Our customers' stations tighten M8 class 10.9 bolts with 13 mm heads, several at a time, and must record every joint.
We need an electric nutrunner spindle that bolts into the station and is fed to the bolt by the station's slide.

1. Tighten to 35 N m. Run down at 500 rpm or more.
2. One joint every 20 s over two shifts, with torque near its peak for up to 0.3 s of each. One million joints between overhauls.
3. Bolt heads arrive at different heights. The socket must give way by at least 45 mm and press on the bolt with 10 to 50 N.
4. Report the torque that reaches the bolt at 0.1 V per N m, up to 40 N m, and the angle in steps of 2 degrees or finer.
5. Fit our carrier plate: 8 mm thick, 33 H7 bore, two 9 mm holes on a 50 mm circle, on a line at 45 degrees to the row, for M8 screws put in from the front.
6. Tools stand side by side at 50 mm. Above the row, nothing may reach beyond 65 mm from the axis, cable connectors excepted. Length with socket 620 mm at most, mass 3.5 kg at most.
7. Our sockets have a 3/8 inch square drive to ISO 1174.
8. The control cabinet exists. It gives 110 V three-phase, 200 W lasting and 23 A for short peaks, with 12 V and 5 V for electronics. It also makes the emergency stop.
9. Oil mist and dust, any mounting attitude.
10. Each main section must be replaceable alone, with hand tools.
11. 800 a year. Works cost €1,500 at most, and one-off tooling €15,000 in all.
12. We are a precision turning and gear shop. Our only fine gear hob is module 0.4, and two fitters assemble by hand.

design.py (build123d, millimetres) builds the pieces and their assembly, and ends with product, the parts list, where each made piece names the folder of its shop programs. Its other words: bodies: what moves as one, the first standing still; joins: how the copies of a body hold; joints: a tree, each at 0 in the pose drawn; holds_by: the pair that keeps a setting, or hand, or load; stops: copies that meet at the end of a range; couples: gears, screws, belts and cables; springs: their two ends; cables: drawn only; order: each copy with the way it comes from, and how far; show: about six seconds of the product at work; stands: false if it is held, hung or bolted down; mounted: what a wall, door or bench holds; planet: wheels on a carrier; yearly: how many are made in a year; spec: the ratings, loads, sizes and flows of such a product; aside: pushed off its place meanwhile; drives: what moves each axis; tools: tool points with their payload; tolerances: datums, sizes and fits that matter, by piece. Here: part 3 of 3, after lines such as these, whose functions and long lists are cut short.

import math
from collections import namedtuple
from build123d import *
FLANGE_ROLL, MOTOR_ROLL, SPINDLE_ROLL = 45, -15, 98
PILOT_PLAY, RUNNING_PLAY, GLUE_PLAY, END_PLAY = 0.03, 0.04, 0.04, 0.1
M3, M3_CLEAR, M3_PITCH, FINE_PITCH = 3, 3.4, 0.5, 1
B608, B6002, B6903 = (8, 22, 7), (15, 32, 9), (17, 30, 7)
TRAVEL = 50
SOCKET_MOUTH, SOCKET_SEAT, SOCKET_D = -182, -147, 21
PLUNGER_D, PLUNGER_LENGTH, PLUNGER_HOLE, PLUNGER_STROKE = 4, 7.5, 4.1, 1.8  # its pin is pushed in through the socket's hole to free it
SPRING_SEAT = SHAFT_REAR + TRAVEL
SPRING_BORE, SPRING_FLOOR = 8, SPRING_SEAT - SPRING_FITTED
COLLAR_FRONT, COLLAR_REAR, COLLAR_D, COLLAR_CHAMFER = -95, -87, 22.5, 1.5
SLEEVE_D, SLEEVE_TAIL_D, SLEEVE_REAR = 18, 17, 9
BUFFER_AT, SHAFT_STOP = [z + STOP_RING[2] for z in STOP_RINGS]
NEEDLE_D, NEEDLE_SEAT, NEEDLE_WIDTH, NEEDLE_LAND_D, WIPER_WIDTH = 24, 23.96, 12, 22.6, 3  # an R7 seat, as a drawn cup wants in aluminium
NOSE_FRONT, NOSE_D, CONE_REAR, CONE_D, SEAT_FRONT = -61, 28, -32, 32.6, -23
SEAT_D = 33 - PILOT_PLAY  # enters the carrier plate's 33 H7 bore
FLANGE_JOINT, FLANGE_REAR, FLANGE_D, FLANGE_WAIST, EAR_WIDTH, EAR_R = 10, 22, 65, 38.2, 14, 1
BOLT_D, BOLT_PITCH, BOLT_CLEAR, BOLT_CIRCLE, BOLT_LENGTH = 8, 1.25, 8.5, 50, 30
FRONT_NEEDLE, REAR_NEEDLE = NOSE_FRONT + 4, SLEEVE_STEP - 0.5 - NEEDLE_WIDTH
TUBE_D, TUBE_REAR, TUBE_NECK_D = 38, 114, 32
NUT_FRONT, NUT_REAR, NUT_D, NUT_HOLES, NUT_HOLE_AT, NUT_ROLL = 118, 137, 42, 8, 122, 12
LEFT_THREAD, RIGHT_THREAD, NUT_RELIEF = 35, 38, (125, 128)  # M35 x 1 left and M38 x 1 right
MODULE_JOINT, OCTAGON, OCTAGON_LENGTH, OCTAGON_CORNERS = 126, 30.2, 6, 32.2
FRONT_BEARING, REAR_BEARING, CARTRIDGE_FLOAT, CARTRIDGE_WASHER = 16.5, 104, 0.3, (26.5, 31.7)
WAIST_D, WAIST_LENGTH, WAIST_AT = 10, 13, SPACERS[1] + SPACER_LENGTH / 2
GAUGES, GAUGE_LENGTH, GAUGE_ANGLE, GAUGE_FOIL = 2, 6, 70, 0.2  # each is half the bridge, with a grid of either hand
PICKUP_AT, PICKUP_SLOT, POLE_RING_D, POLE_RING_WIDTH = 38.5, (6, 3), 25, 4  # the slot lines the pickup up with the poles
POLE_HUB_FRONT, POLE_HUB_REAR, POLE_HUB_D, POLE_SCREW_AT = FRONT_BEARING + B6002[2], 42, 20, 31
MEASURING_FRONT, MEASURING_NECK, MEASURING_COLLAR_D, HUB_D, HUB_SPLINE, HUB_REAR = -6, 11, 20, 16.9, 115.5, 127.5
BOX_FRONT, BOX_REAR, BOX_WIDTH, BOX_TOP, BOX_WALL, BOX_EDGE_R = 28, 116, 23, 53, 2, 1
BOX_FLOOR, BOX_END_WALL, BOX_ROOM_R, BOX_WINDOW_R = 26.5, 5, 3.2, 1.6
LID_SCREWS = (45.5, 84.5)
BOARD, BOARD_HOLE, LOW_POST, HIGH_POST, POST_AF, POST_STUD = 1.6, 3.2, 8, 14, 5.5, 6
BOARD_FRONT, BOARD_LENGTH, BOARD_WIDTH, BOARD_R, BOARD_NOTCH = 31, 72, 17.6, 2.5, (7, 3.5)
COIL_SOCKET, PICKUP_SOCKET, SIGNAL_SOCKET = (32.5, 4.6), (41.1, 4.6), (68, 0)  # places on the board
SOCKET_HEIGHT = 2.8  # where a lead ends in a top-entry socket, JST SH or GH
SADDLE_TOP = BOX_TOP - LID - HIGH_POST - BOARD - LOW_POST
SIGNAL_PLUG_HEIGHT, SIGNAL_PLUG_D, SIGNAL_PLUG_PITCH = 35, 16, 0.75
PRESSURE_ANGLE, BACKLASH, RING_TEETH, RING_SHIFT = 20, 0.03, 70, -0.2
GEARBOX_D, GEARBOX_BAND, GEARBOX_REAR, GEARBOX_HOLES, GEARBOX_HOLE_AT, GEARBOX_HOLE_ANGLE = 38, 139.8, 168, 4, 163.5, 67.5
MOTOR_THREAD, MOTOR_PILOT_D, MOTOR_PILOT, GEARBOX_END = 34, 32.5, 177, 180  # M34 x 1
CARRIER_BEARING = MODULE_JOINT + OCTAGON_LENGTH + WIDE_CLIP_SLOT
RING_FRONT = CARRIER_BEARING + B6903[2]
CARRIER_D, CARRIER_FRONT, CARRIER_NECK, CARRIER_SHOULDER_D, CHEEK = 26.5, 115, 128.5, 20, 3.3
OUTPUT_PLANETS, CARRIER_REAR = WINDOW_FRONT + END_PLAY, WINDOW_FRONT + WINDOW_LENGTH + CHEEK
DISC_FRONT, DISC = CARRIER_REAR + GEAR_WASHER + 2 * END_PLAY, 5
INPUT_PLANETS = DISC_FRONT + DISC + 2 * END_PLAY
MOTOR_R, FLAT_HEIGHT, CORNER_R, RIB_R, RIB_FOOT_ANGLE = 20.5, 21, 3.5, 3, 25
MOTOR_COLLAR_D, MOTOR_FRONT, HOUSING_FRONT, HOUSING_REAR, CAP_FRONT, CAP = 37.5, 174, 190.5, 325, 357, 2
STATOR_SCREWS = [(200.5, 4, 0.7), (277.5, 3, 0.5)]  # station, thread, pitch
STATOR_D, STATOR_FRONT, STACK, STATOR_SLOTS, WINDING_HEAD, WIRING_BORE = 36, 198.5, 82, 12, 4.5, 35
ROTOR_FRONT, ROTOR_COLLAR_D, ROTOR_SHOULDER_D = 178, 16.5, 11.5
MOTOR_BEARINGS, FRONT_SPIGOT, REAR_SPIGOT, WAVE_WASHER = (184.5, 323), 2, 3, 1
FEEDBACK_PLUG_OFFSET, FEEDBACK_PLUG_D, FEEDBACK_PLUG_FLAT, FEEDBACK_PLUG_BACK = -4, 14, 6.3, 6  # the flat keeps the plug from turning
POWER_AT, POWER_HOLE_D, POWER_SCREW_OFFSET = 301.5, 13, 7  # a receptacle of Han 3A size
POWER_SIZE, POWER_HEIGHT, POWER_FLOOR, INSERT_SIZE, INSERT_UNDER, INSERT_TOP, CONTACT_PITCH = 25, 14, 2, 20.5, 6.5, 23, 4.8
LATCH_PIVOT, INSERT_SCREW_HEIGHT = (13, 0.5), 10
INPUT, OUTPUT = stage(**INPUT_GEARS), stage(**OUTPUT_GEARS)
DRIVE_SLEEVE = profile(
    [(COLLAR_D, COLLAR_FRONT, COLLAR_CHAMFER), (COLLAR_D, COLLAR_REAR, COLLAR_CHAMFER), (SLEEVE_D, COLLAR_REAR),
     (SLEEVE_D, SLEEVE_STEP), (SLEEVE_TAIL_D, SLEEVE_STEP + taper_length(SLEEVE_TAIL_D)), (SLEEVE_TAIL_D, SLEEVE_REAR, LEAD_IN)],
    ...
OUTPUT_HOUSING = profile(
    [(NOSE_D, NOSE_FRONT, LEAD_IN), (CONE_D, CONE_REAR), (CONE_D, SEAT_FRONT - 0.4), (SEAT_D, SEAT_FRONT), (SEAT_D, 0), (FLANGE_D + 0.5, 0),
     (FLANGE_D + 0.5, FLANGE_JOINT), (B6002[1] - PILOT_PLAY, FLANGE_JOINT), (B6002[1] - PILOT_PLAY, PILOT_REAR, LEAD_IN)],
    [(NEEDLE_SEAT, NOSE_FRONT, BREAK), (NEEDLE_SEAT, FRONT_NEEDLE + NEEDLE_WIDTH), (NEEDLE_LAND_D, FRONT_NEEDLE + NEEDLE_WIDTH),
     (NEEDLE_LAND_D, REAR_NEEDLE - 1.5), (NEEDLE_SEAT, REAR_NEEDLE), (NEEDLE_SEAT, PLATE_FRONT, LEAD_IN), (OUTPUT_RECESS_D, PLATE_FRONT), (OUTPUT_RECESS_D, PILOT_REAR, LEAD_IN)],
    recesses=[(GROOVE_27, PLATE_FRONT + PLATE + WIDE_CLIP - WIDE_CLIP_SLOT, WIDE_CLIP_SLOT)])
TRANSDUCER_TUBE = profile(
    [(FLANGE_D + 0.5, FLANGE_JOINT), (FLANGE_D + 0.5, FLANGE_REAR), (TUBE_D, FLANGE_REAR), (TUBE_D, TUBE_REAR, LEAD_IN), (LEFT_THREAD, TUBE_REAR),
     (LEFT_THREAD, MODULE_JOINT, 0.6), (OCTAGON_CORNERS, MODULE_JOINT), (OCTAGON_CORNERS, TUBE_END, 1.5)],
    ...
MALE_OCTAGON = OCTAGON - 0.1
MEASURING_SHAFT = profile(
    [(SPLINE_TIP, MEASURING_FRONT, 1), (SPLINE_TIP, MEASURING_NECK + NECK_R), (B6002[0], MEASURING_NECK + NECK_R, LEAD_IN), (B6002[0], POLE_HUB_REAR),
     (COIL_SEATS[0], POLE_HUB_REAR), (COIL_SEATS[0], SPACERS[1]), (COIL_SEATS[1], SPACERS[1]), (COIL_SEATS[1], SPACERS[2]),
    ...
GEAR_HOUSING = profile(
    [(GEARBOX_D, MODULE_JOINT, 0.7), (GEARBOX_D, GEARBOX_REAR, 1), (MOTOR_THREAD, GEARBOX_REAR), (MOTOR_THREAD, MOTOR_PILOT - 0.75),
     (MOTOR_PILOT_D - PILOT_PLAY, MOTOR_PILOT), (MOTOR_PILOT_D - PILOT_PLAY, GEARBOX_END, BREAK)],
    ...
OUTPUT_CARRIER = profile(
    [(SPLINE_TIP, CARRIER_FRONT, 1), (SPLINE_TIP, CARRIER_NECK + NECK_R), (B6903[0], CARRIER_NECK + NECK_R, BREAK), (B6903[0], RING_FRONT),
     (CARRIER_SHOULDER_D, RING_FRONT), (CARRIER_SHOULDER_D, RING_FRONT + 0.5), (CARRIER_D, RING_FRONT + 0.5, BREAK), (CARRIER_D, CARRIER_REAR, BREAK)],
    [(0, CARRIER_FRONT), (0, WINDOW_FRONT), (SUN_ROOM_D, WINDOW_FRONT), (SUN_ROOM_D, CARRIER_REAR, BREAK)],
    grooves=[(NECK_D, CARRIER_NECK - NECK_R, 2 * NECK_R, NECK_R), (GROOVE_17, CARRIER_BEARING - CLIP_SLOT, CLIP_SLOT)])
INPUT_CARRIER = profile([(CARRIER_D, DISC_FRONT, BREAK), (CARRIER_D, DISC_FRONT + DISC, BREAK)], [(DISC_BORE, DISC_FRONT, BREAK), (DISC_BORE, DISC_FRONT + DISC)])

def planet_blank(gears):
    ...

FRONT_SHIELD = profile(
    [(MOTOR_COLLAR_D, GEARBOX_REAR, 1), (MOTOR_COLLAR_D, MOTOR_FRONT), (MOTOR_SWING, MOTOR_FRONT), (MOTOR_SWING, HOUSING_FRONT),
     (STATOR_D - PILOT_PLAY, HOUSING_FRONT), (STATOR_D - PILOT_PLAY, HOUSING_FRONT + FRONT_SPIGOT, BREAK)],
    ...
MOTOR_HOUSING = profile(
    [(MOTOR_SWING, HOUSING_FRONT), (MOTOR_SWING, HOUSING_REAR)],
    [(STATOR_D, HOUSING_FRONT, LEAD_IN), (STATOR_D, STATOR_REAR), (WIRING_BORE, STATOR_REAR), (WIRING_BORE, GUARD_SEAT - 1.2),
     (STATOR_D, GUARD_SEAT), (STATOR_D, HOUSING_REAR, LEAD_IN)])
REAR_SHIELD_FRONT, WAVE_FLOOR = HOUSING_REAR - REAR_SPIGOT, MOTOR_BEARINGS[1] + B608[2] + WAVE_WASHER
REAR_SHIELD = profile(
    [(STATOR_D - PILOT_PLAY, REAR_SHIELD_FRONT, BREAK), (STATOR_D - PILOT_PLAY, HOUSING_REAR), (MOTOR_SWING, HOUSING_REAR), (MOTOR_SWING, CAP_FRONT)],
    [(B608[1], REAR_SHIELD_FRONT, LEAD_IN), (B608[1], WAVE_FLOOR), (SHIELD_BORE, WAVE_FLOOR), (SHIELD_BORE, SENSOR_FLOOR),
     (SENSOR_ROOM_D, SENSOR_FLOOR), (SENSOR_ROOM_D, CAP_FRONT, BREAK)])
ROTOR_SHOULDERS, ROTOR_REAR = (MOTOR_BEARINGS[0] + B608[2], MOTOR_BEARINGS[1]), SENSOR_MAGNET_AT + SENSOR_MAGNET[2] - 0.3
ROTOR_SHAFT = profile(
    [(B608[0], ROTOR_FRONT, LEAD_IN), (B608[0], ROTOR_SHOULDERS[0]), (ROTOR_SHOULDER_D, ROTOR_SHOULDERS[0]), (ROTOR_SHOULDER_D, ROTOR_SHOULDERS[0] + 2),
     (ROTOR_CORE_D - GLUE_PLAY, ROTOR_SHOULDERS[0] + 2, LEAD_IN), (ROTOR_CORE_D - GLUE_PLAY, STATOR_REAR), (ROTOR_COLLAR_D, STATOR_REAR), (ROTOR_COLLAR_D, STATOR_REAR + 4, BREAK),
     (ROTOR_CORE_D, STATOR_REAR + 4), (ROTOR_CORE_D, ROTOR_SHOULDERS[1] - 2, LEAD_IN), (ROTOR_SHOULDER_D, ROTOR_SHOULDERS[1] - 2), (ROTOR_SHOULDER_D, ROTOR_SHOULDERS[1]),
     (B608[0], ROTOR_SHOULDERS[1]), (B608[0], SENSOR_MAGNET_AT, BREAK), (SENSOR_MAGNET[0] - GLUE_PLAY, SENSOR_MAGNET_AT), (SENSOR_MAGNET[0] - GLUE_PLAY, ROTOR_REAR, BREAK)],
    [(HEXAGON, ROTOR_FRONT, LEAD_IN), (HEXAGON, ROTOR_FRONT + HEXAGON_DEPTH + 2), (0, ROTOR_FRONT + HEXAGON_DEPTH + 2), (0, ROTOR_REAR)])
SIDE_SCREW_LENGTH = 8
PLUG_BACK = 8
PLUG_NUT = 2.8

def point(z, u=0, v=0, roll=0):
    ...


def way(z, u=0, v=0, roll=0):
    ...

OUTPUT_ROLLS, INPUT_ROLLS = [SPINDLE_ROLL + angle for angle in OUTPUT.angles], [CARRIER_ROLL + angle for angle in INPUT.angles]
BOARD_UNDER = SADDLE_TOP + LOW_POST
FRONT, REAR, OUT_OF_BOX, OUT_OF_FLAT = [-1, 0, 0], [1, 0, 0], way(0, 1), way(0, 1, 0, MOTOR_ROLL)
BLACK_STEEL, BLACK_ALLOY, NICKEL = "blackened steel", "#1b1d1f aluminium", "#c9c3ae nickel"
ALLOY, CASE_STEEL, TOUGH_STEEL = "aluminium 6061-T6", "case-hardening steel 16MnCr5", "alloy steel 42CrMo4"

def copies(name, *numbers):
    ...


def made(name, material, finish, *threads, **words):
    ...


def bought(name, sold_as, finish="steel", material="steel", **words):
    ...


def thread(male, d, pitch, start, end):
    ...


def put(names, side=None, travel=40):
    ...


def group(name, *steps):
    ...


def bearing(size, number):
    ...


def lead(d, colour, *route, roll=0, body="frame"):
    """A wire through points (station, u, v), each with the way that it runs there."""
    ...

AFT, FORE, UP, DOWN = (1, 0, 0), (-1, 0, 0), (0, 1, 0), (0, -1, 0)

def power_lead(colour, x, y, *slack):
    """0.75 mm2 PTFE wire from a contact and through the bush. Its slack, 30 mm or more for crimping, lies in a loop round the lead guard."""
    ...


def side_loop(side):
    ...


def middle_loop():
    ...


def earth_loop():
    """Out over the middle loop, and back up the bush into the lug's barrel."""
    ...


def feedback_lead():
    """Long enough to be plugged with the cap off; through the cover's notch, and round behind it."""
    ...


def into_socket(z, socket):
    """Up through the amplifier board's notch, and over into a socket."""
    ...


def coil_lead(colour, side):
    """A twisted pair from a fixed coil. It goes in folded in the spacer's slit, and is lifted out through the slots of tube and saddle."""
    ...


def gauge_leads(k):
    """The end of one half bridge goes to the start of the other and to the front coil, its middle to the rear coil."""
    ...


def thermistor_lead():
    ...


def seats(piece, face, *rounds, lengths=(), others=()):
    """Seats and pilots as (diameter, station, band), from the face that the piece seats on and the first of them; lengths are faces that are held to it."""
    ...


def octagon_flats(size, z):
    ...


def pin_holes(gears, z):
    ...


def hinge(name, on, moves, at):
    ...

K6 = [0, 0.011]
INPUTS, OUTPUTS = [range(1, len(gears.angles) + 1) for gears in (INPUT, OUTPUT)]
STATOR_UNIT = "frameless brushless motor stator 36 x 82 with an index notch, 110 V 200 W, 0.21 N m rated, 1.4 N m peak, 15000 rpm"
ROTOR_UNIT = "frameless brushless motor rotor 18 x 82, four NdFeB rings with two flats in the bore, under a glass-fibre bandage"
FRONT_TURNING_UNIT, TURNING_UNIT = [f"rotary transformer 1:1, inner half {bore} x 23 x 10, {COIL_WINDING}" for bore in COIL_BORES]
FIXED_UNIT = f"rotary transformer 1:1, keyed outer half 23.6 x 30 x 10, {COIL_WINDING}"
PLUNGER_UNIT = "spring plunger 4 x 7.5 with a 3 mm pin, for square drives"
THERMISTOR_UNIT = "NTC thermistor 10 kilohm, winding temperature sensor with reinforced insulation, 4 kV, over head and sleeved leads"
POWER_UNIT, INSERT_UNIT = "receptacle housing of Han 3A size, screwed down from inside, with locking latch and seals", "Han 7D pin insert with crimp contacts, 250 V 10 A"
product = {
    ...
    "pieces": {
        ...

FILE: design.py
        **made("Transducer tube", "steel C45", BLACK_STEEL, thread(True, LEFT_THREAD, FINE_PITCH, NUT_FRONT - FLANGE_JOINT, MODULE_JOINT - FLANGE_JOINT)),
        **made("Measuring shaft", TOUGH_STEEL, "steel"),
        **made("Coil spacer", ALLOY, "aluminium"),
        **made("Ring nut", "steel C45", BLACK_STEEL, thread(False, LEFT_THREAD, FINE_PITCH, 0, NUT_RELIEF[0] - NUT_FRONT),
               thread(False, RIGHT_THREAD, FINE_PITCH, NUT_RELIEF[1] - NUT_FRONT, NUT_REAR - NUT_FRONT)),
        **made("Box saddle", ALLOY, "aluminium"),
        **made("Electronics box", ALLOY, BLACK_ALLOY),
        **made("Box lid", "stainless steel 304", "stainless steel"),
        **made("Lid gasket", "foam", "black rubber"),
        **made("Amplifier board", "FR4", "green plastic"),
        **made("Gear housing", TOUGH_STEEL, BLACK_STEEL, thread(True, RIGHT_THREAD, FINE_PITCH, 0, GEARBOX_BAND - 2.5 - MODULE_JOINT),
               thread(True, MOTOR_THREAD, FINE_PITCH, GEARBOX_REAR + 2 - MODULE_JOINT, MOTOR_PILOT - MODULE_JOINT)),
        **made("Output carrier", TOUGH_STEEL, "steel"),
        **made("Input carrier", TOUGH_STEEL, "steel"),
        **made("Output planet", CASE_STEEL, "steel"),
        **made("Input planet", CASE_STEEL, "steel"),
        **made("Input sun", CASE_STEEL, "steel"),
        **made("Middle washer", "spring steel", "steel"),
        **made("End washer", "spring steel", "steel"),
        **made("Front shield", ALLOY, BLACK_ALLOY, thread(False, MOTOR_THREAD, FINE_PITCH, 0, MOTOR_PILOT - 1.5 - GEARBOX_REAR)),
        **made("Motor housing", ALLOY, BLACK_ALLOY),
        **made("Rear shield", ALLOY, BLACK_ALLOY),
        **made("Rear cap", "aluminium 5052-H32", BLACK_ALLOY),
        **made("Rotor shaft", TOUGH_STEEL, "steel"),
        **made("Hall board", "FR4", "green plastic"),
        **made("Output sun", CASE_STEEL, "steel"),
        **made("Stop ring", "spring steel", "steel"),
        **made("Lead guard", "phenolic laminate", "#7a4a22 plastic"),
        **made("Magnet cover", "PA12", "white plastic"),

        **bought("Socket", "impact socket 13 mm, 3/8 inch square drive, Cr-Mo", "#4a473e steel"),
        **bought("Plunger case", PLUNGER_UNIT, BLACK_STEEL),
        **bought("Socket pin", PLUNGER_UNIT, BLACK_STEEL),
        **bought("Stop buffer", "buffer ring 13.2 x 16.6 x 2.5, polyurethane 95 Shore A", "#b8862b rubber", "TPU"),
        **bought("Nose wiper", "lip seal G 18 x 24 x 3, NBR", "black rubber", "rubber NBR"),
        **bought("Motor seal", "lip seal G 8 x 15 x 3, NBR", "black rubber", "rubber NBR"),
        **bought("Needle bearing", "drawn-cup needle bearing HK1812, 18 x 24 x 12", grams=13),
        **bought("Needle cage", "needle roller and cage K 4 x 7 x 7", grams=0.6),
        **bought("Output cage", "needle roller and cage K 3 x 5 x 7", grams=0.3),
        **bought("Circlip 15", "circlip DIN 471 15 x 1", BLACK_STEEL, "spring steel", flexible=True),
        **bought("Circlip 17", "circlip DIN 471 17 x 1", BLACK_STEEL, "spring steel", flexible=True),
        **bought("Bearing ring", "spiral retaining ring, circlip without lugs, for a bore of 30 and a DIN 472 groove", BLACK_STEEL, "spring steel", flexible=True),
        **bought("Circlip 32", "circlip DIN 472 32 x 1.2", BLACK_STEEL, "spring steel", flexible=True),
        **bought("Collar ring", "snap ring SB 18, circlip without lugs, for a bore of 18", BLACK_STEEL, "spring steel", flexible=True),
        **bought("Plate ring", "spiral retaining ring, circlip without lugs, for a bore of 27 and a DIN 472 groove", BLACK_STEEL, "spring steel", flexible=True),
        **bought("Guide ring", "snap ring, circlip without lugs, for a bore of 11", BLACK_STEEL, "spring steel", flexible=True),
        **bought("End ring", "spiral retaining ring, circlip without lugs, for a bore of 29 and a DIN 472 groove", BLACK_STEEL, "spring steel", flexible=True),
        **{f"Bearing {size} {part}": {"bought": f"BEARING {size}"} for size in (608, 6002, 6903) for part in ("inner", "outer")},
        **bought("Wave washer", "wave spring washer 15.8 x 21.7 for bearing 608, free height 2", "steel", "spring steel", flexible=True),  # waved, and pressed to half its height
        **bought("Cartridge washer", "wave spring washer 26.5 x 31.7 for bearing 6002, free height 3", "steel", "spring steel", flexible=True),  # likewise
        **bought("Output pin", "hardened pin, needle roller DIN 5402 3 x 19.8"),
        **bought("Input pin", "hardened pin, needle roller DIN 5402 4 x 11.8"),
        **bought("Strain gauge", "foil torque gauge, half bridge of two 350 ohm grids at +45 and -45 degrees", "#c98a1e plastic", "polyimide", grams=0.02),
        **bought("Front turning yoke", FRONT_TURNING_UNIT, "dark grey plastic", "ferrite", grams=7),
        **bought("Front turning coil", FRONT_TURNING_UNIT, "copper", "copper", grams=3),
        **bought("Turning yoke", TURNING_UNIT, "dark grey plastic", "ferrite", grams=6),
        **bought("Turning coil", TURNING_UNIT, "copper", "copper", grams=3),
        **bought("Fixed yoke", FIXED_UNIT, "dark grey plastic", "ferrite", grams=9),
        **bought("Fixed coil", FIXED_UNIT, "copper", "copper", grams=4),
        **bought("Encoder pole ring", "magnetic encoder pole ring on a steel hub, 15 x 25, 90 poles", "#55504a plastic", grams=21,
                 threads=[thread(False, M3, M3_PITCH, *[[d / 2, 0, POLE_SCREW_AT - POLE_HUB_FRONT] for d in (POLE_HUB_D, B6002[0])])]),
        **bought("Encoder pickup", "magnetoresistive encoder pickup 5 V, two channels, 360 pulses a turn", "black plastic", "PBT-GF30", grams=1),
        **bought("Low standoff", "hexagon standoff M3 x 8, male and female", "brass", "brass",
                 threads=[thread(True, M3, M3_PITCH, 0, -POST_STUD), thread(False, M3, M3_PITCH, LOW_POST, LOW_POST - POST_STUD)]),
        **bought("High standoff", "hexagon standoff M3 x 14, male and female", "brass", "brass",
                 threads=[thread(True, M3, M3_PITCH, 0, -POST_STUD), thread(False, M3, M3_PITCH, HIGH_POST, HIGH_POST - POST_STUD)]),
        **bought("Signal plug", "round panel plug M16, 14 pins, keyed", NICKEL, "brass", grams=13, threads=[thread(True, SIGNAL_PLUG_D, SIGNAL_PLUG_PITCH, -BOX_END_WALL, 6.5)]),
        **bought("Signal plug nut", "panel nut M16 x 0.75", NICKEL, "brass", threads=[thread(False, SIGNAL_PLUG_D, SIGNAL_PLUG_PITCH, 0, PLUG_NUT)]),
        **bought("Feedback plug", "round panel plug M14, 8 pins, keyed", NICKEL, "brass", grams=11, threads=[thread(True, FEEDBACK_PLUG_D, FINE_PITCH, -CAP, 6)]),
        **bought("Feedback plug nut", "panel nut M14 x 1", BLACK_STEEL, threads=[thread(False, FEEDBACK_PLUG_D, FINE_PITCH, 0, PLUG_NUT)]),
        **bought("Stator", STATOR_UNIT, "dark grey steel", "electrical steel", grams=340),
        **bought("Stator winding", STATOR_UNIT, "copper", "copper", grams=130),
        **bought("Rotor magnets", ROTOR_UNIT, "nickel", "NdFeB", grams=55),
        **bought("Rotor bandage", ROTOR_UNIT, "black plastic", "glass fibre", grams=2),
        **bought("Sensor magnet", "commutation magnet ring 6 x 17 x 4 with two flats in the bore, four poles", "dark grey plastic", "ferrite", grams=4),
        **bought("Magnet washer", "washer ISO 7093 M3, 3.2 x 9 x 0.8", "zinc steel"),
        **bought("Thermistor", THERMISTOR_UNIT, "blue plastic", "epoxy", grams=0.1),
        **bought("Thermistor sleeve", THERMISTOR_UNIT, "white plastic", "PTFE", grams=0.4),
        **bought("Earth lug", "earth ring terminal M3, angled", "tin", "copper"),
        **bought("Hall spacer", "spacer 3.2 x 6 x 2", "brass", "brass"),
        **bought("Power housing", POWER_UNIT, "#55585a paint", "zinc", grams=22),
        **bought("Power latch", POWER_UNIT, "zinc steel", grams=14),
        **bought("Power seal", POWER_UNIT, "black rubber", "rubber NBR", grams=0.4),
        **bought("Base seal", POWER_UNIT, "black rubber", "rubber NBR", grams=0.1),
        **bought("Power bush", "snap-in cable bush for a 13 mm hole, nylon", "black plastic", "PA6"),
        **bought("Power insert", INSERT_UNIT, "#d8d2b0 plastic", "PC V0", grams=6,
                 threads=[thread(False, M3, M3_PITCH, [-INSERT_SIZE / 2, 0, INSERT_SCREW_HEIGHT], [5 - INSERT_SIZE / 2, 0, INSERT_SCREW_HEIGHT])]),
        **bought("Power contact", INSERT_UNIT, "silver", "brass", grams=0.5),  # three phases, earth and a spare
        **bought("Flange screw", "ISO4762 M8x30", BLACK_STEEL),
        **bought("Front motor screw", "ISO4762 M3x25", BLACK_STEEL),
        **bought("Rear motor screw", "ISO4762 M3x45", BLACK_STEEL),
        **bought("Lock washer", "spring lock washer DIN 7980 M3", BLACK_STEEL, "spring steel"),
        **bought("Saddle screw", "ISO4762 M3x8", BLACK_STEEL),
        **bought("Side screw", "countersunk cross-recess screw ISO 7046 M3 x 8", "zinc steel", threads=[thread(True, M3, M3_PITCH, -1.7, -SIDE_SCREW_LENGTH)]),
        **{f"{place} screw": {"bought": "ISO7045 M3x6", "finish": "zinc steel"} for place in ("Lid", "Earth", "Magnet", "Power", "Insert")},
        **bought("Hall screw", "ISO7045 M3x10", "zinc steel"),
        **bought("Front stator screw", "set screw with cone point ISO 4027 M4 x 4", BLACK_STEEL, threads=[thread(True, *STATOR_SCREWS[0][1:], 0, -3)]),
        **bought("Pole ring screw", "ISO4026 M3x3", BLACK_STEEL),
        **bought("Rear stator screw", "ISO4026 M3x3", BLACK_STEEL),
    },
    # Thrust washers, needle cages and balls turn at speeds of their own, and the input sun floats in its hexagon
    "bodies": {
        "frame": ["Output housing-1", "Transducer tube-1", "Gear housing-1", "Motor housing-1"],
        "spindle": ["Drive sleeve-1", "Collar ring-1", *copies("Stop ring", 1, 2), "Stop buffer-1", "Guide ring-1", "Spring guide-1", "Travel spring-1",
                    *copies("Thrust washer", 1, 2), *copies("Circlip 17", 1, 2, 3), "Measuring shaft-1", "Circlip 15-1", "Bearing 6002 inner-1", *copies("Bearing 6903 inner", 1, 2),
                    "Encoder pole ring-1", "Pole ring screw-1", *copies("Strain gauge", 1, 2), "Front turning yoke-1", "Front turning coil-1", "Turning yoke-1", "Turning coil-1",
                    "Output carrier-1", *copies("Output pin", *OUTPUTS)],
        "socket": ["Sliding shaft-1", "Socket-1", "Plunger case-1", "Socket pin-1"],
        **{f"output planet {n}": [f"Output planet-{n}", *copies("Output cage", n, n + len(OUTPUTS))] for n in OUTPUTS},
        "input carrier": ["Input carrier-1", "Output sun-1", *copies("Input pin", *INPUTS)],
        **{f"input planet {n}": [f"Input planet-{n}", f"Needle cage-{n}"] for n in INPUTS},
        "rotor": ["Rotor shaft-1", "Rotor magnets-1", "Rotor bandage-1", "Input sun-1", "Sensor magnet-1", "Magnet washer-1", "Magnet screw-1", *copies("Bearing 608 inner", 1, 2)],
        "latch": ["Power latch-1"],
    },
    # Threads without a lock washer take thread lock, of low strength on the ring nut and the motor's M34; gears, splines and thrust washers run in grease
    "joins": [
        *[[copy, "Output housing-1", "press"] for copy in ("Nose wiper-1", "Needle bearing-1", "Needle bearing-2")],
        ["Plunger case-1", "Sliding shaft-1", "glue"],
        # Ball bearings and their journals are drawn at the nominal size; the k6 journal gives the interference
        ["Bearing 6002 inner-1", "Measuring shaft-1", "press"], ["Bearing 6903 inner-1", "Measuring shaft-1", "press"], ["Bearing 6903 inner-2", "Output carrier-1", "press"],
        *[[copy, "Measuring shaft-1", "glue"] for copy in ("Front turning yoke-1", "Turning yoke-1")],  # an elastic, neutral-curing silicone adhesive
        *[[copy, "Measuring shaft-1", "glue"] for copy in copies("Strain gauge", 1, 2)],
        ["Encoder pickup-1", "Box saddle-1", "glue"],
        ["Electronics box-1", "Box saddle-1", "glue"],  # neutral-curing silicone sealant closes the gap; the side screws carry the box
        ["Rear cap-1", "Rear shield-1", "glue"],  # bedded in the same sealant; the rear motor screws hold it
        *[[f"{stage} pin-{n}", f"{stage} carrier-1", "press"] for stage, numbers in (("Input", INPUTS), ("Output", OUTPUTS)) for n in numbers],
        ["Output sun-1", "Input carrier-1", "press"],
        ["Motor seal-1", "Front shield-1", "press"], ["Power bush-1", "Motor housing-1", "snap"], ["Stator-1", "Motor housing-1", "glue"], ["Thermistor-1", "Stator winding-1", "glue"],
        ["Rotor magnets-1", "Rotor shaft-1", "glue"],
        *[[copy, "Rotor shaft-1", "press"] for copy in copies("Bearing 608 inner", 1, 2)],
    ],
    "joints": [
        hinge("spindle", "frame", "spindle", point(0)),
        {"name": "travel", "type": "slide", "on": "spindle", "moves": "socket", "at": point(SHAFT_STOP), "axis": REAR, "range": [0, TRAVEL]},
        *[hinge(f"output planet {n}", "spindle", f"output planet {n}", point(OUTPUT_PLANETS + OUTPUT.width / 2, OUTPUT.orbit, 0, roll)) for n, roll in zip(OUTPUTS, OUTPUT_ROLLS)],
        hinge("input carrier", "frame", "input carrier", point(DISC_FRONT)),  # it has no bearing: the teeth of both stages centre it
        *[hinge(f"input planet {n}", "input carrier", f"input planet {n}", point(INPUT_PLANETS + INPUT.width / 2, INPUT.orbit, 0, roll)) for n, roll in zip(INPUTS, INPUT_ROLLS)],
        hinge("rotor", "frame", "rotor", point(STATOR_FRONT + STACK / 2)),
        {"name": "latch", "type": "hinge", "on": "frame", "moves": "latch", "at": point(POWER_AT + LATCH_PIVOT[1], FLAT_HEIGHT + LATCH_PIVOT[0] - 2, 0, MOTOR_ROLL),
         "axis": way(0, 0, 1, MOTOR_ROLL), "range": [-15, 20], "holds_by": ["Power latch-1", "Power housing-1"]},
    ],
    "stops": [{"joint": "travel", "at": 0, "between": ["Sliding shaft-1", "Stop ring-2"]}, {"joint": "travel", "at": TRAVEL, "between": ["Sliding shaft-1", "Spring guide-1"]}],
    "couples": [
        *[{"follows": f"output planet {n}", "drive": "spindle", "ratio": -RING_TEETH / OUTPUT.planet, "between": [f"Output planet-{n}", "Gear housing-1"], "planet": True} for n in OUTPUTS],
        {"follows": "input carrier", "drive": "spindle", "ratio": OUTPUT.ratio, "between": ["Output sun-1", "Output planet-1"], "planet": True},
        *[{"follows": f"input planet {n}", "drive": "input carrier", "ratio": -RING_TEETH / INPUT.planet, "between": [f"Input planet-{n}", "Gear housing-1"], "planet": True} for n in INPUTS],
        {"follows": "rotor", "drive": "input carrier", "ratio": INPUT.ratio, "between": ["Input sun-1", "Input planet-1"], "planet": True},
    ],
    "springs": [{"copy": "Travel spring-1", "from": ["socket", point(SPRING_FLOOR)], "to": ["spindle", point(SPRING_SEAT)]}],
    # 0.21 and 1.4 N m at the motor, times 29.3, at an efficiency of 0.93; 511 rpm. The amplifier stops it: there is no brake.
    "drives": [{"joint": "spindle", "by": ["Stator-1", "Rotor magnets-1"], "rated": 5.7, "peak": 38, "speed": 3068, "brake": False}],
    "tools": [{"on": "Socket-1", "at": point(SOCKET_MOUTH), "payload_kg": 0.1}],
    # Supplies, all from the controller's cabinet, which fuses each of them, and whose emergency stop cuts the servo amplifier:
    #   110 V three-phase, 3.1 A rated, 23 A peak: power plug, three phase leads, stator winding; a fourth lead earths the housing
    #   5 V, 20 mA: feedback plug, ribbon, Hall board; the three Hall latches and the thermistor answer the servo amplifier's feedback input
    #   12 V, 40 mA: signal plug, ribbon, amplifier board; torque and angle go back to the measuring channel, whose calibration line tests the chain before each cycle
    #   5 V, made on the amplifier board: the encoder pickup by its four-core lead, and the 4.8 kHz carrier, cut from a 4.096 V reference, to the front fixed coil;
    #     the front turning coil feeds the gauge bridge, the rear pair of coils brings its signal back
    "cables": [
        power_lead("black", -1, 1, *side_loop(1)), power_lead("brown", 0, 0, *middle_loop()), power_lead("grey", -1, -1, *side_loop(-1)),
        power_lead("#8fbf26", 1, 1, *earth_loop()), thermistor_lead(), feedback_lead(),
        coil_lead("red", -1), coil_lead("white", 1),
        lead(1, "black", ((PICKUP_AT, SADDLE_TOP + 1, 0), UP), ((PICKUP_AT + 2.4, BOARD_UNDER - 2.6, 3.4), (0.6, 0, 0.8)), ((LID_SCREWS[0] + 3, BOARD_UNDER - 3.6, 7.4), (1, -0.15, 0)),
             ((WAIST_AT - 3, SADDLE_TOP + 1.2, 8), AFT), *into_socket(WAIST_AT + 2.2, PICKUP_SOCKET)),
        lead(0.9, "grey", ((BOARD_FRONT + SIGNAL_SOCKET[0], BOARD_UNDER + BOARD + SOCKET_HEIGHT, 0), UP), ((BOARD_FRONT + SIGNAL_SOCKET[0] + 3.6, BOARD_UNDER + BOARD + SOCKET_HEIGHT + 3.6, 0), AFT),
             ((BOX_REAR - PLUG_BACK, SIGNAL_PLUG_HEIGHT + 4.5, 0), (0.5, -1, 0))),
        *[wire for k in range(GAUGES) for wire in gauge_leads(k)],
    ],
    "order": [
        put("Transducer tube-1"),
        group("cartridge", put("Measuring shaft-1"), put(bearing(6903, 1), REAR), put("Circlip 17-3", REAR), put("Coil spacer-3", FRONT, 115),
              put(["Turning yoke-1", "Turning coil-1"], FRONT, 95), put(["Front turning yoke-1", "Front turning coil-1"], FRONT, 65),
              *[put(f"Strain gauge-{k + 1}", way(0, 1, 0, SPINDLE_ROLL + GAUGE_ANGLE / 2 + k * 360 / GAUGES), 15) for k in range(GAUGES)],
              put(["Fixed yoke-2", "Fixed coil-2"], FRONT, 95), put("Coil spacer-2", FRONT, 85), put(["Fixed yoke-1", "Fixed coil-1"], FRONT, 65),
              put("Encoder pole ring-1", FRONT, 50), put("Pole ring screw-1", way(0, 1, 0, SPINDLE_ROLL), 10), put("Coil spacer-1", FRONT, 55),
              put("Cartridge washer-1", FRONT), put(bearing(6002, 1), FRONT), put("Circlip 15-1", FRONT)),
        put("@cartridge", FRONT, 125), put("Circlip 32-1", FRONT),
        put("Ring nut-1", REAR),  # it comes with the gearbox, started three turns on its thread
        put("Box saddle-1", OUT_OF_BOX), put(copies("Saddle screw", 1, 2), OUT_OF_BOX), put("Encoder pickup-1", OUT_OF_BOX), put(copies("Low standoff", 1, 2), OUT_OF_BOX),
        group("box", put("Electronics box-1"), put("Signal plug-1", REAR), put("Signal plug nut-1", REAR)),
        put("@box", OUT_OF_BOX), put(copies("Side screw", 1, 2), way(0, 0, 1)), put(copies("Side screw", 3, 4), way(0, 0, -1)),
        put("Amplifier board-1", OUT_OF_BOX), put(copies("High standoff", 1, 2), OUT_OF_BOX),
        put("Lid gasket-1", OUT_OF_BOX), put("Box lid-1", OUT_OF_BOX), put(copies("Lid screw", 1, 2), OUT_OF_BOX),

        *[group(f"output planet {n}", put(f"Output planet-{n}"), put(f"Output cage-{n}", FRONT, 10), put(f"Output cage-{n + len(OUTPUTS)}", REAR, 10)) for n in OUTPUTS],
        group("output carrier", put("Output carrier-1"),
              *[step for n, roll in zip(OUTPUTS, OUTPUT_ROLLS) for step in (put(f"@output planet {n}", way(0, 1, 0, roll), 15), put(f"Output pin-{n}", REAR, 25))],
              put(bearing(6903, 2), FRONT), put("Circlip 17-2", FRONT)),
        group("input carrier", put("Input carrier-1"), put("Output sun-1", FRONT, 10), put(copies("Input pin", *INPUTS), REAR, 15),
              put(copies("Needle cage", *INPUTS), REAR, 10), put(copies("Input planet", *INPUTS), REAR, 10)),
        # Spiral rings are wound into their grooves end first, and snap rings are closed to pass their bores
        group("gearbox", put("Gear housing-1"), put("@output carrier", FRONT), put("Bearing ring-1", FRONT), put("Middle washer-1", REAR),
              put("@input carrier", REAR), put("End washer-1", REAR), put("End ring-1", REAR)),
        put("@gearbox", REAR),  # straight onto the octagon, while the ring nut is turned to draw both threads in

        group("stator", put(["Stator-1", "Stator winding-1"]), put(["Thermistor-1", "Thermistor sleeve-1"], REAR, 10)),
        group("rotor", put("Rotor shaft-1"), put(["Rotor magnets-1", "Rotor bandage-1"], FRONT, 105), put(bearing(608, 1), FRONT, 20)),
        group("front shield", put("Front shield-1"), put("Motor seal-1", FRONT, 20), put("@rotor", REAR, 20)),
        group("rear shield", put("Rear shield-1"), put("Wave washer-1", FRONT, 15)),
        group("cap", put("Rear cap-1"), put("Feedback plug-1", FRONT, 20), put("Feedback plug nut-1", REAR, 15)),
        group("motor", put("Motor housing-1"), put("@stator", FRONT, 150), put(["Front stator screw-1", "Rear stator screw-1"], OUT_OF_FLAT, 10),
              put("Power bush-1", OUT_OF_FLAT), put("Earth lug-1", OUT_OF_FLAT, 10), put("Lock washer-7", OUT_OF_FLAT, 10), put("Earth screw-1", OUT_OF_FLAT, 15),
              put(["Power housing-1", "Power latch-1", "Power seal-1", "Base seal-1"], OUT_OF_FLAT), put(copies("Power screw", 1, 2), OUT_OF_FLAT), put("Lead guard-1", REAR, 55),
              put("@front shield", FRONT, 160), put(copies("Lock washer", 1, 2, 3), FRONT, 10), put(copies("Front motor screw", 1, 2, 3), FRONT),
              put(bearing(608, 2), REAR, 25), put("@rear shield", REAR),
              put(copies("Hall spacer", 1, 2), REAR), put("Hall board-1", REAR), put(copies("Hall screw", 1, 2), REAR),
              put("Sensor magnet-1", REAR), put("Magnet washer-1", REAR), put("Magnet screw-1", REAR), put("Magnet cover-1", REAR),
              put("@cap", REAR, 20), put(copies("Lock washer", 4, 5, 6), REAR, 15), put(copies("Rear motor screw", 1, 2, 3), REAR, 60),
              put(["Power insert-1", *copies("Power contact", 1, 2, 3, 4, 5)], OUT_OF_FLAT), put("Insert screw-1", FRONT, 10),
              put("Input sun-1", FRONT, 20)),
        put("@motor", REAR),

        group("sleeve", put("Drive sleeve-1"), put("Sliding shaft-1", FRONT), *[put(copy, FRONT, 75) for copy in ("Stop ring-2", "Stop buffer-1", "Stop ring-1", "Collar ring-1")],
              put(["Plunger case-1", "Socket pin-1"], way(0, 1, 0, SPINDLE_ROLL), 15),
              put("Travel spring-1", REAR, 150), put("Spring guide-1", REAR, 80), put("Guide ring-1", REAR, 20)),
        group("output", put("Output housing-1"), put("Needle bearing-2", REAR), put("Needle bearing-1", FRONT, 20), put("Nose wiper-1", FRONT, 10), put("@sleeve", FRONT, 75),
              *[put(copy, REAR, 25) for copy in ("Thrust washer-1", "Thrust plate-1", "Plate ring-1", "Thrust washer-2", "Circlip 17-1")]),
        put("@output", FRONT), put(copies("Flange screw", 1, 2), FRONT),  # in use, the station's carrier plate lies under their heads
        {**put("Socket-1", FRONT, 20), "aside": {"Socket pin-1": way(0, -PLUNGER_STROKE, 0, SPINDLE_ROLL)}},
    ],
    "show": [{"move": {"travel": 45}, "seconds": 1}, {"move": {"spindle": -60, "travel": 40}, "seconds": 0.8},
             {"move": {"spindle": -1500, "travel": 12}, "seconds": 2.2, "steady": True}, {"move": {"spindle": -1590, "travel": 11}, "seconds": 1.2},
             {"move": {"travel": 0}, "seconds": 0.8}],
    "tolerances": {
        "Output housing": seats(OUTPUT_HOUSING, (SEAT_D + 2, FLANGE_JOINT), (B6002[1] - PILOT_PLAY, FLANGE_JOINT + 2, "h7"), (SEAT_D, SEAT_FRONT / 2, "h7"),
                                *[(NEEDLE_SEAT, z + 5, "H7") for z in (REAR_NEEDLE, FRONT_NEEDLE)]),
        "Transducer tube": seats(TRANSDUCER_TUBE, (TUBE_D - 2, FLANGE_JOINT), (B6002[1], FRONT_BEARING + 4, "H7"), (B6903[1], REAR_BEARING + 4, "H7"),
                                 others=octagon_flats(MALE_OCTAGON, MODULE_JOINT + 2 - FLANGE_JOINT)),
        "Measuring shaft": seats(MEASURING_SHAFT, (MEASURING_COLLAR_D - 1.5, REAR_BEARING), (B6903[0], REAR_BEARING + 4, K6), (B6002[0], FRONT_BEARING + 4, K6)),
        "Drive sleeve": seats(DRIVE_SLEEVE, (SLEEVE_D + 1, COLLAR_REAR), (SLEEVE_D, FRONT_NEEDLE + 5, "h6")),
        "Output carrier": seats(OUTPUT_CARRIER, (CARRIER_SHOULDER_D - 1, RING_FRONT), (B6903[0], CARRIER_BEARING + 4, K6), others=pin_holes(OUTPUT, CARRIER_REAR - 2 - CARRIER_FRONT)),
        "Input carrier": seats(INPUT_CARRIER, (CARRIER_D - 2, DISC_FRONT), (CARRIER_D, DISC_FRONT + 2, "h7"), others=pin_holes(INPUT, DISC / 2)),
        **{name: seats(planet_blank(gears), (gears.raceway + 1, 0), (gears.raceway, gears.width / 2, "H6")) for name, gears in (("Input planet", INPUT), ("Output planet", OUTPUT))},
        "Gear housing": seats(GEAR_HOUSING, (GEARBOX_D - 3, MODULE_JOINT), (B6903[1], CARRIER_BEARING + 4, "H7"), (MOTOR_PILOT_D - PILOT_PLAY, MOTOR_PILOT + 1.5, "h6"),
                              others=octagon_flats(OCTAGON, 2)),
        # The four lengths of the motor leave the wave washer 0.8 to 1.2 of room
        "Front shield": seats(FRONT_SHIELD, (STATOR_D + 2, HOUSING_FRONT), (B608[1], MOTOR_BEARINGS[0] + 4, "H7"), (STATOR_D - PILOT_PLAY, HOUSING_FRONT + 1, "h7"),
                              (MOTOR_PILOT_D, MOTOR_PILOT + 2, "H7"), lengths=[(B608[1] - 2, MOTOR_BEARINGS[0])]),
        "Motor housing": seats(MOTOR_HOUSING, (STATOR_D + 3, HOUSING_FRONT), *[(STATOR_D, z, "H7") for z in (STATOR_FRONT + 10, HOUSING_REAR - 2)], lengths=[(STATOR_D + 3, HOUSING_REAR)]),
        "Rear shield": seats(REAR_SHIELD, (STATOR_D + 2, HOUSING_REAR), (B608[1], MOTOR_BEARINGS[1] + 4, "H7"), (STATOR_D - PILOT_PLAY, HOUSING_REAR - 1, "h7"),
                             lengths=[(B608[1] - 2, WAVE_FLOOR)]),
        "Rotor shaft": seats(ROTOR_SHAFT, (ROTOR_SHOULDER_D - 2, ROTOR_SHOULDERS[0]), *[(B608[0], z + 4, K6) for z in MOTOR_BEARINGS], lengths=[(ROTOR_SHOULDER_D - 2, ROTOR_SHOULDERS[1])]),
    },
    "stands": False,
    "mounted": ["Output housing-1"],
    "spec": {"grams": 3000, "volts": 110, "watts": 200, "size": [554, None, None], "rpm": 15000,
             "loads": [{"joint": "spindle", "newton_metres": 35}], "mates": [["Output housing-1", f"PCD {BOLT_CIRCLE}"]]},
}
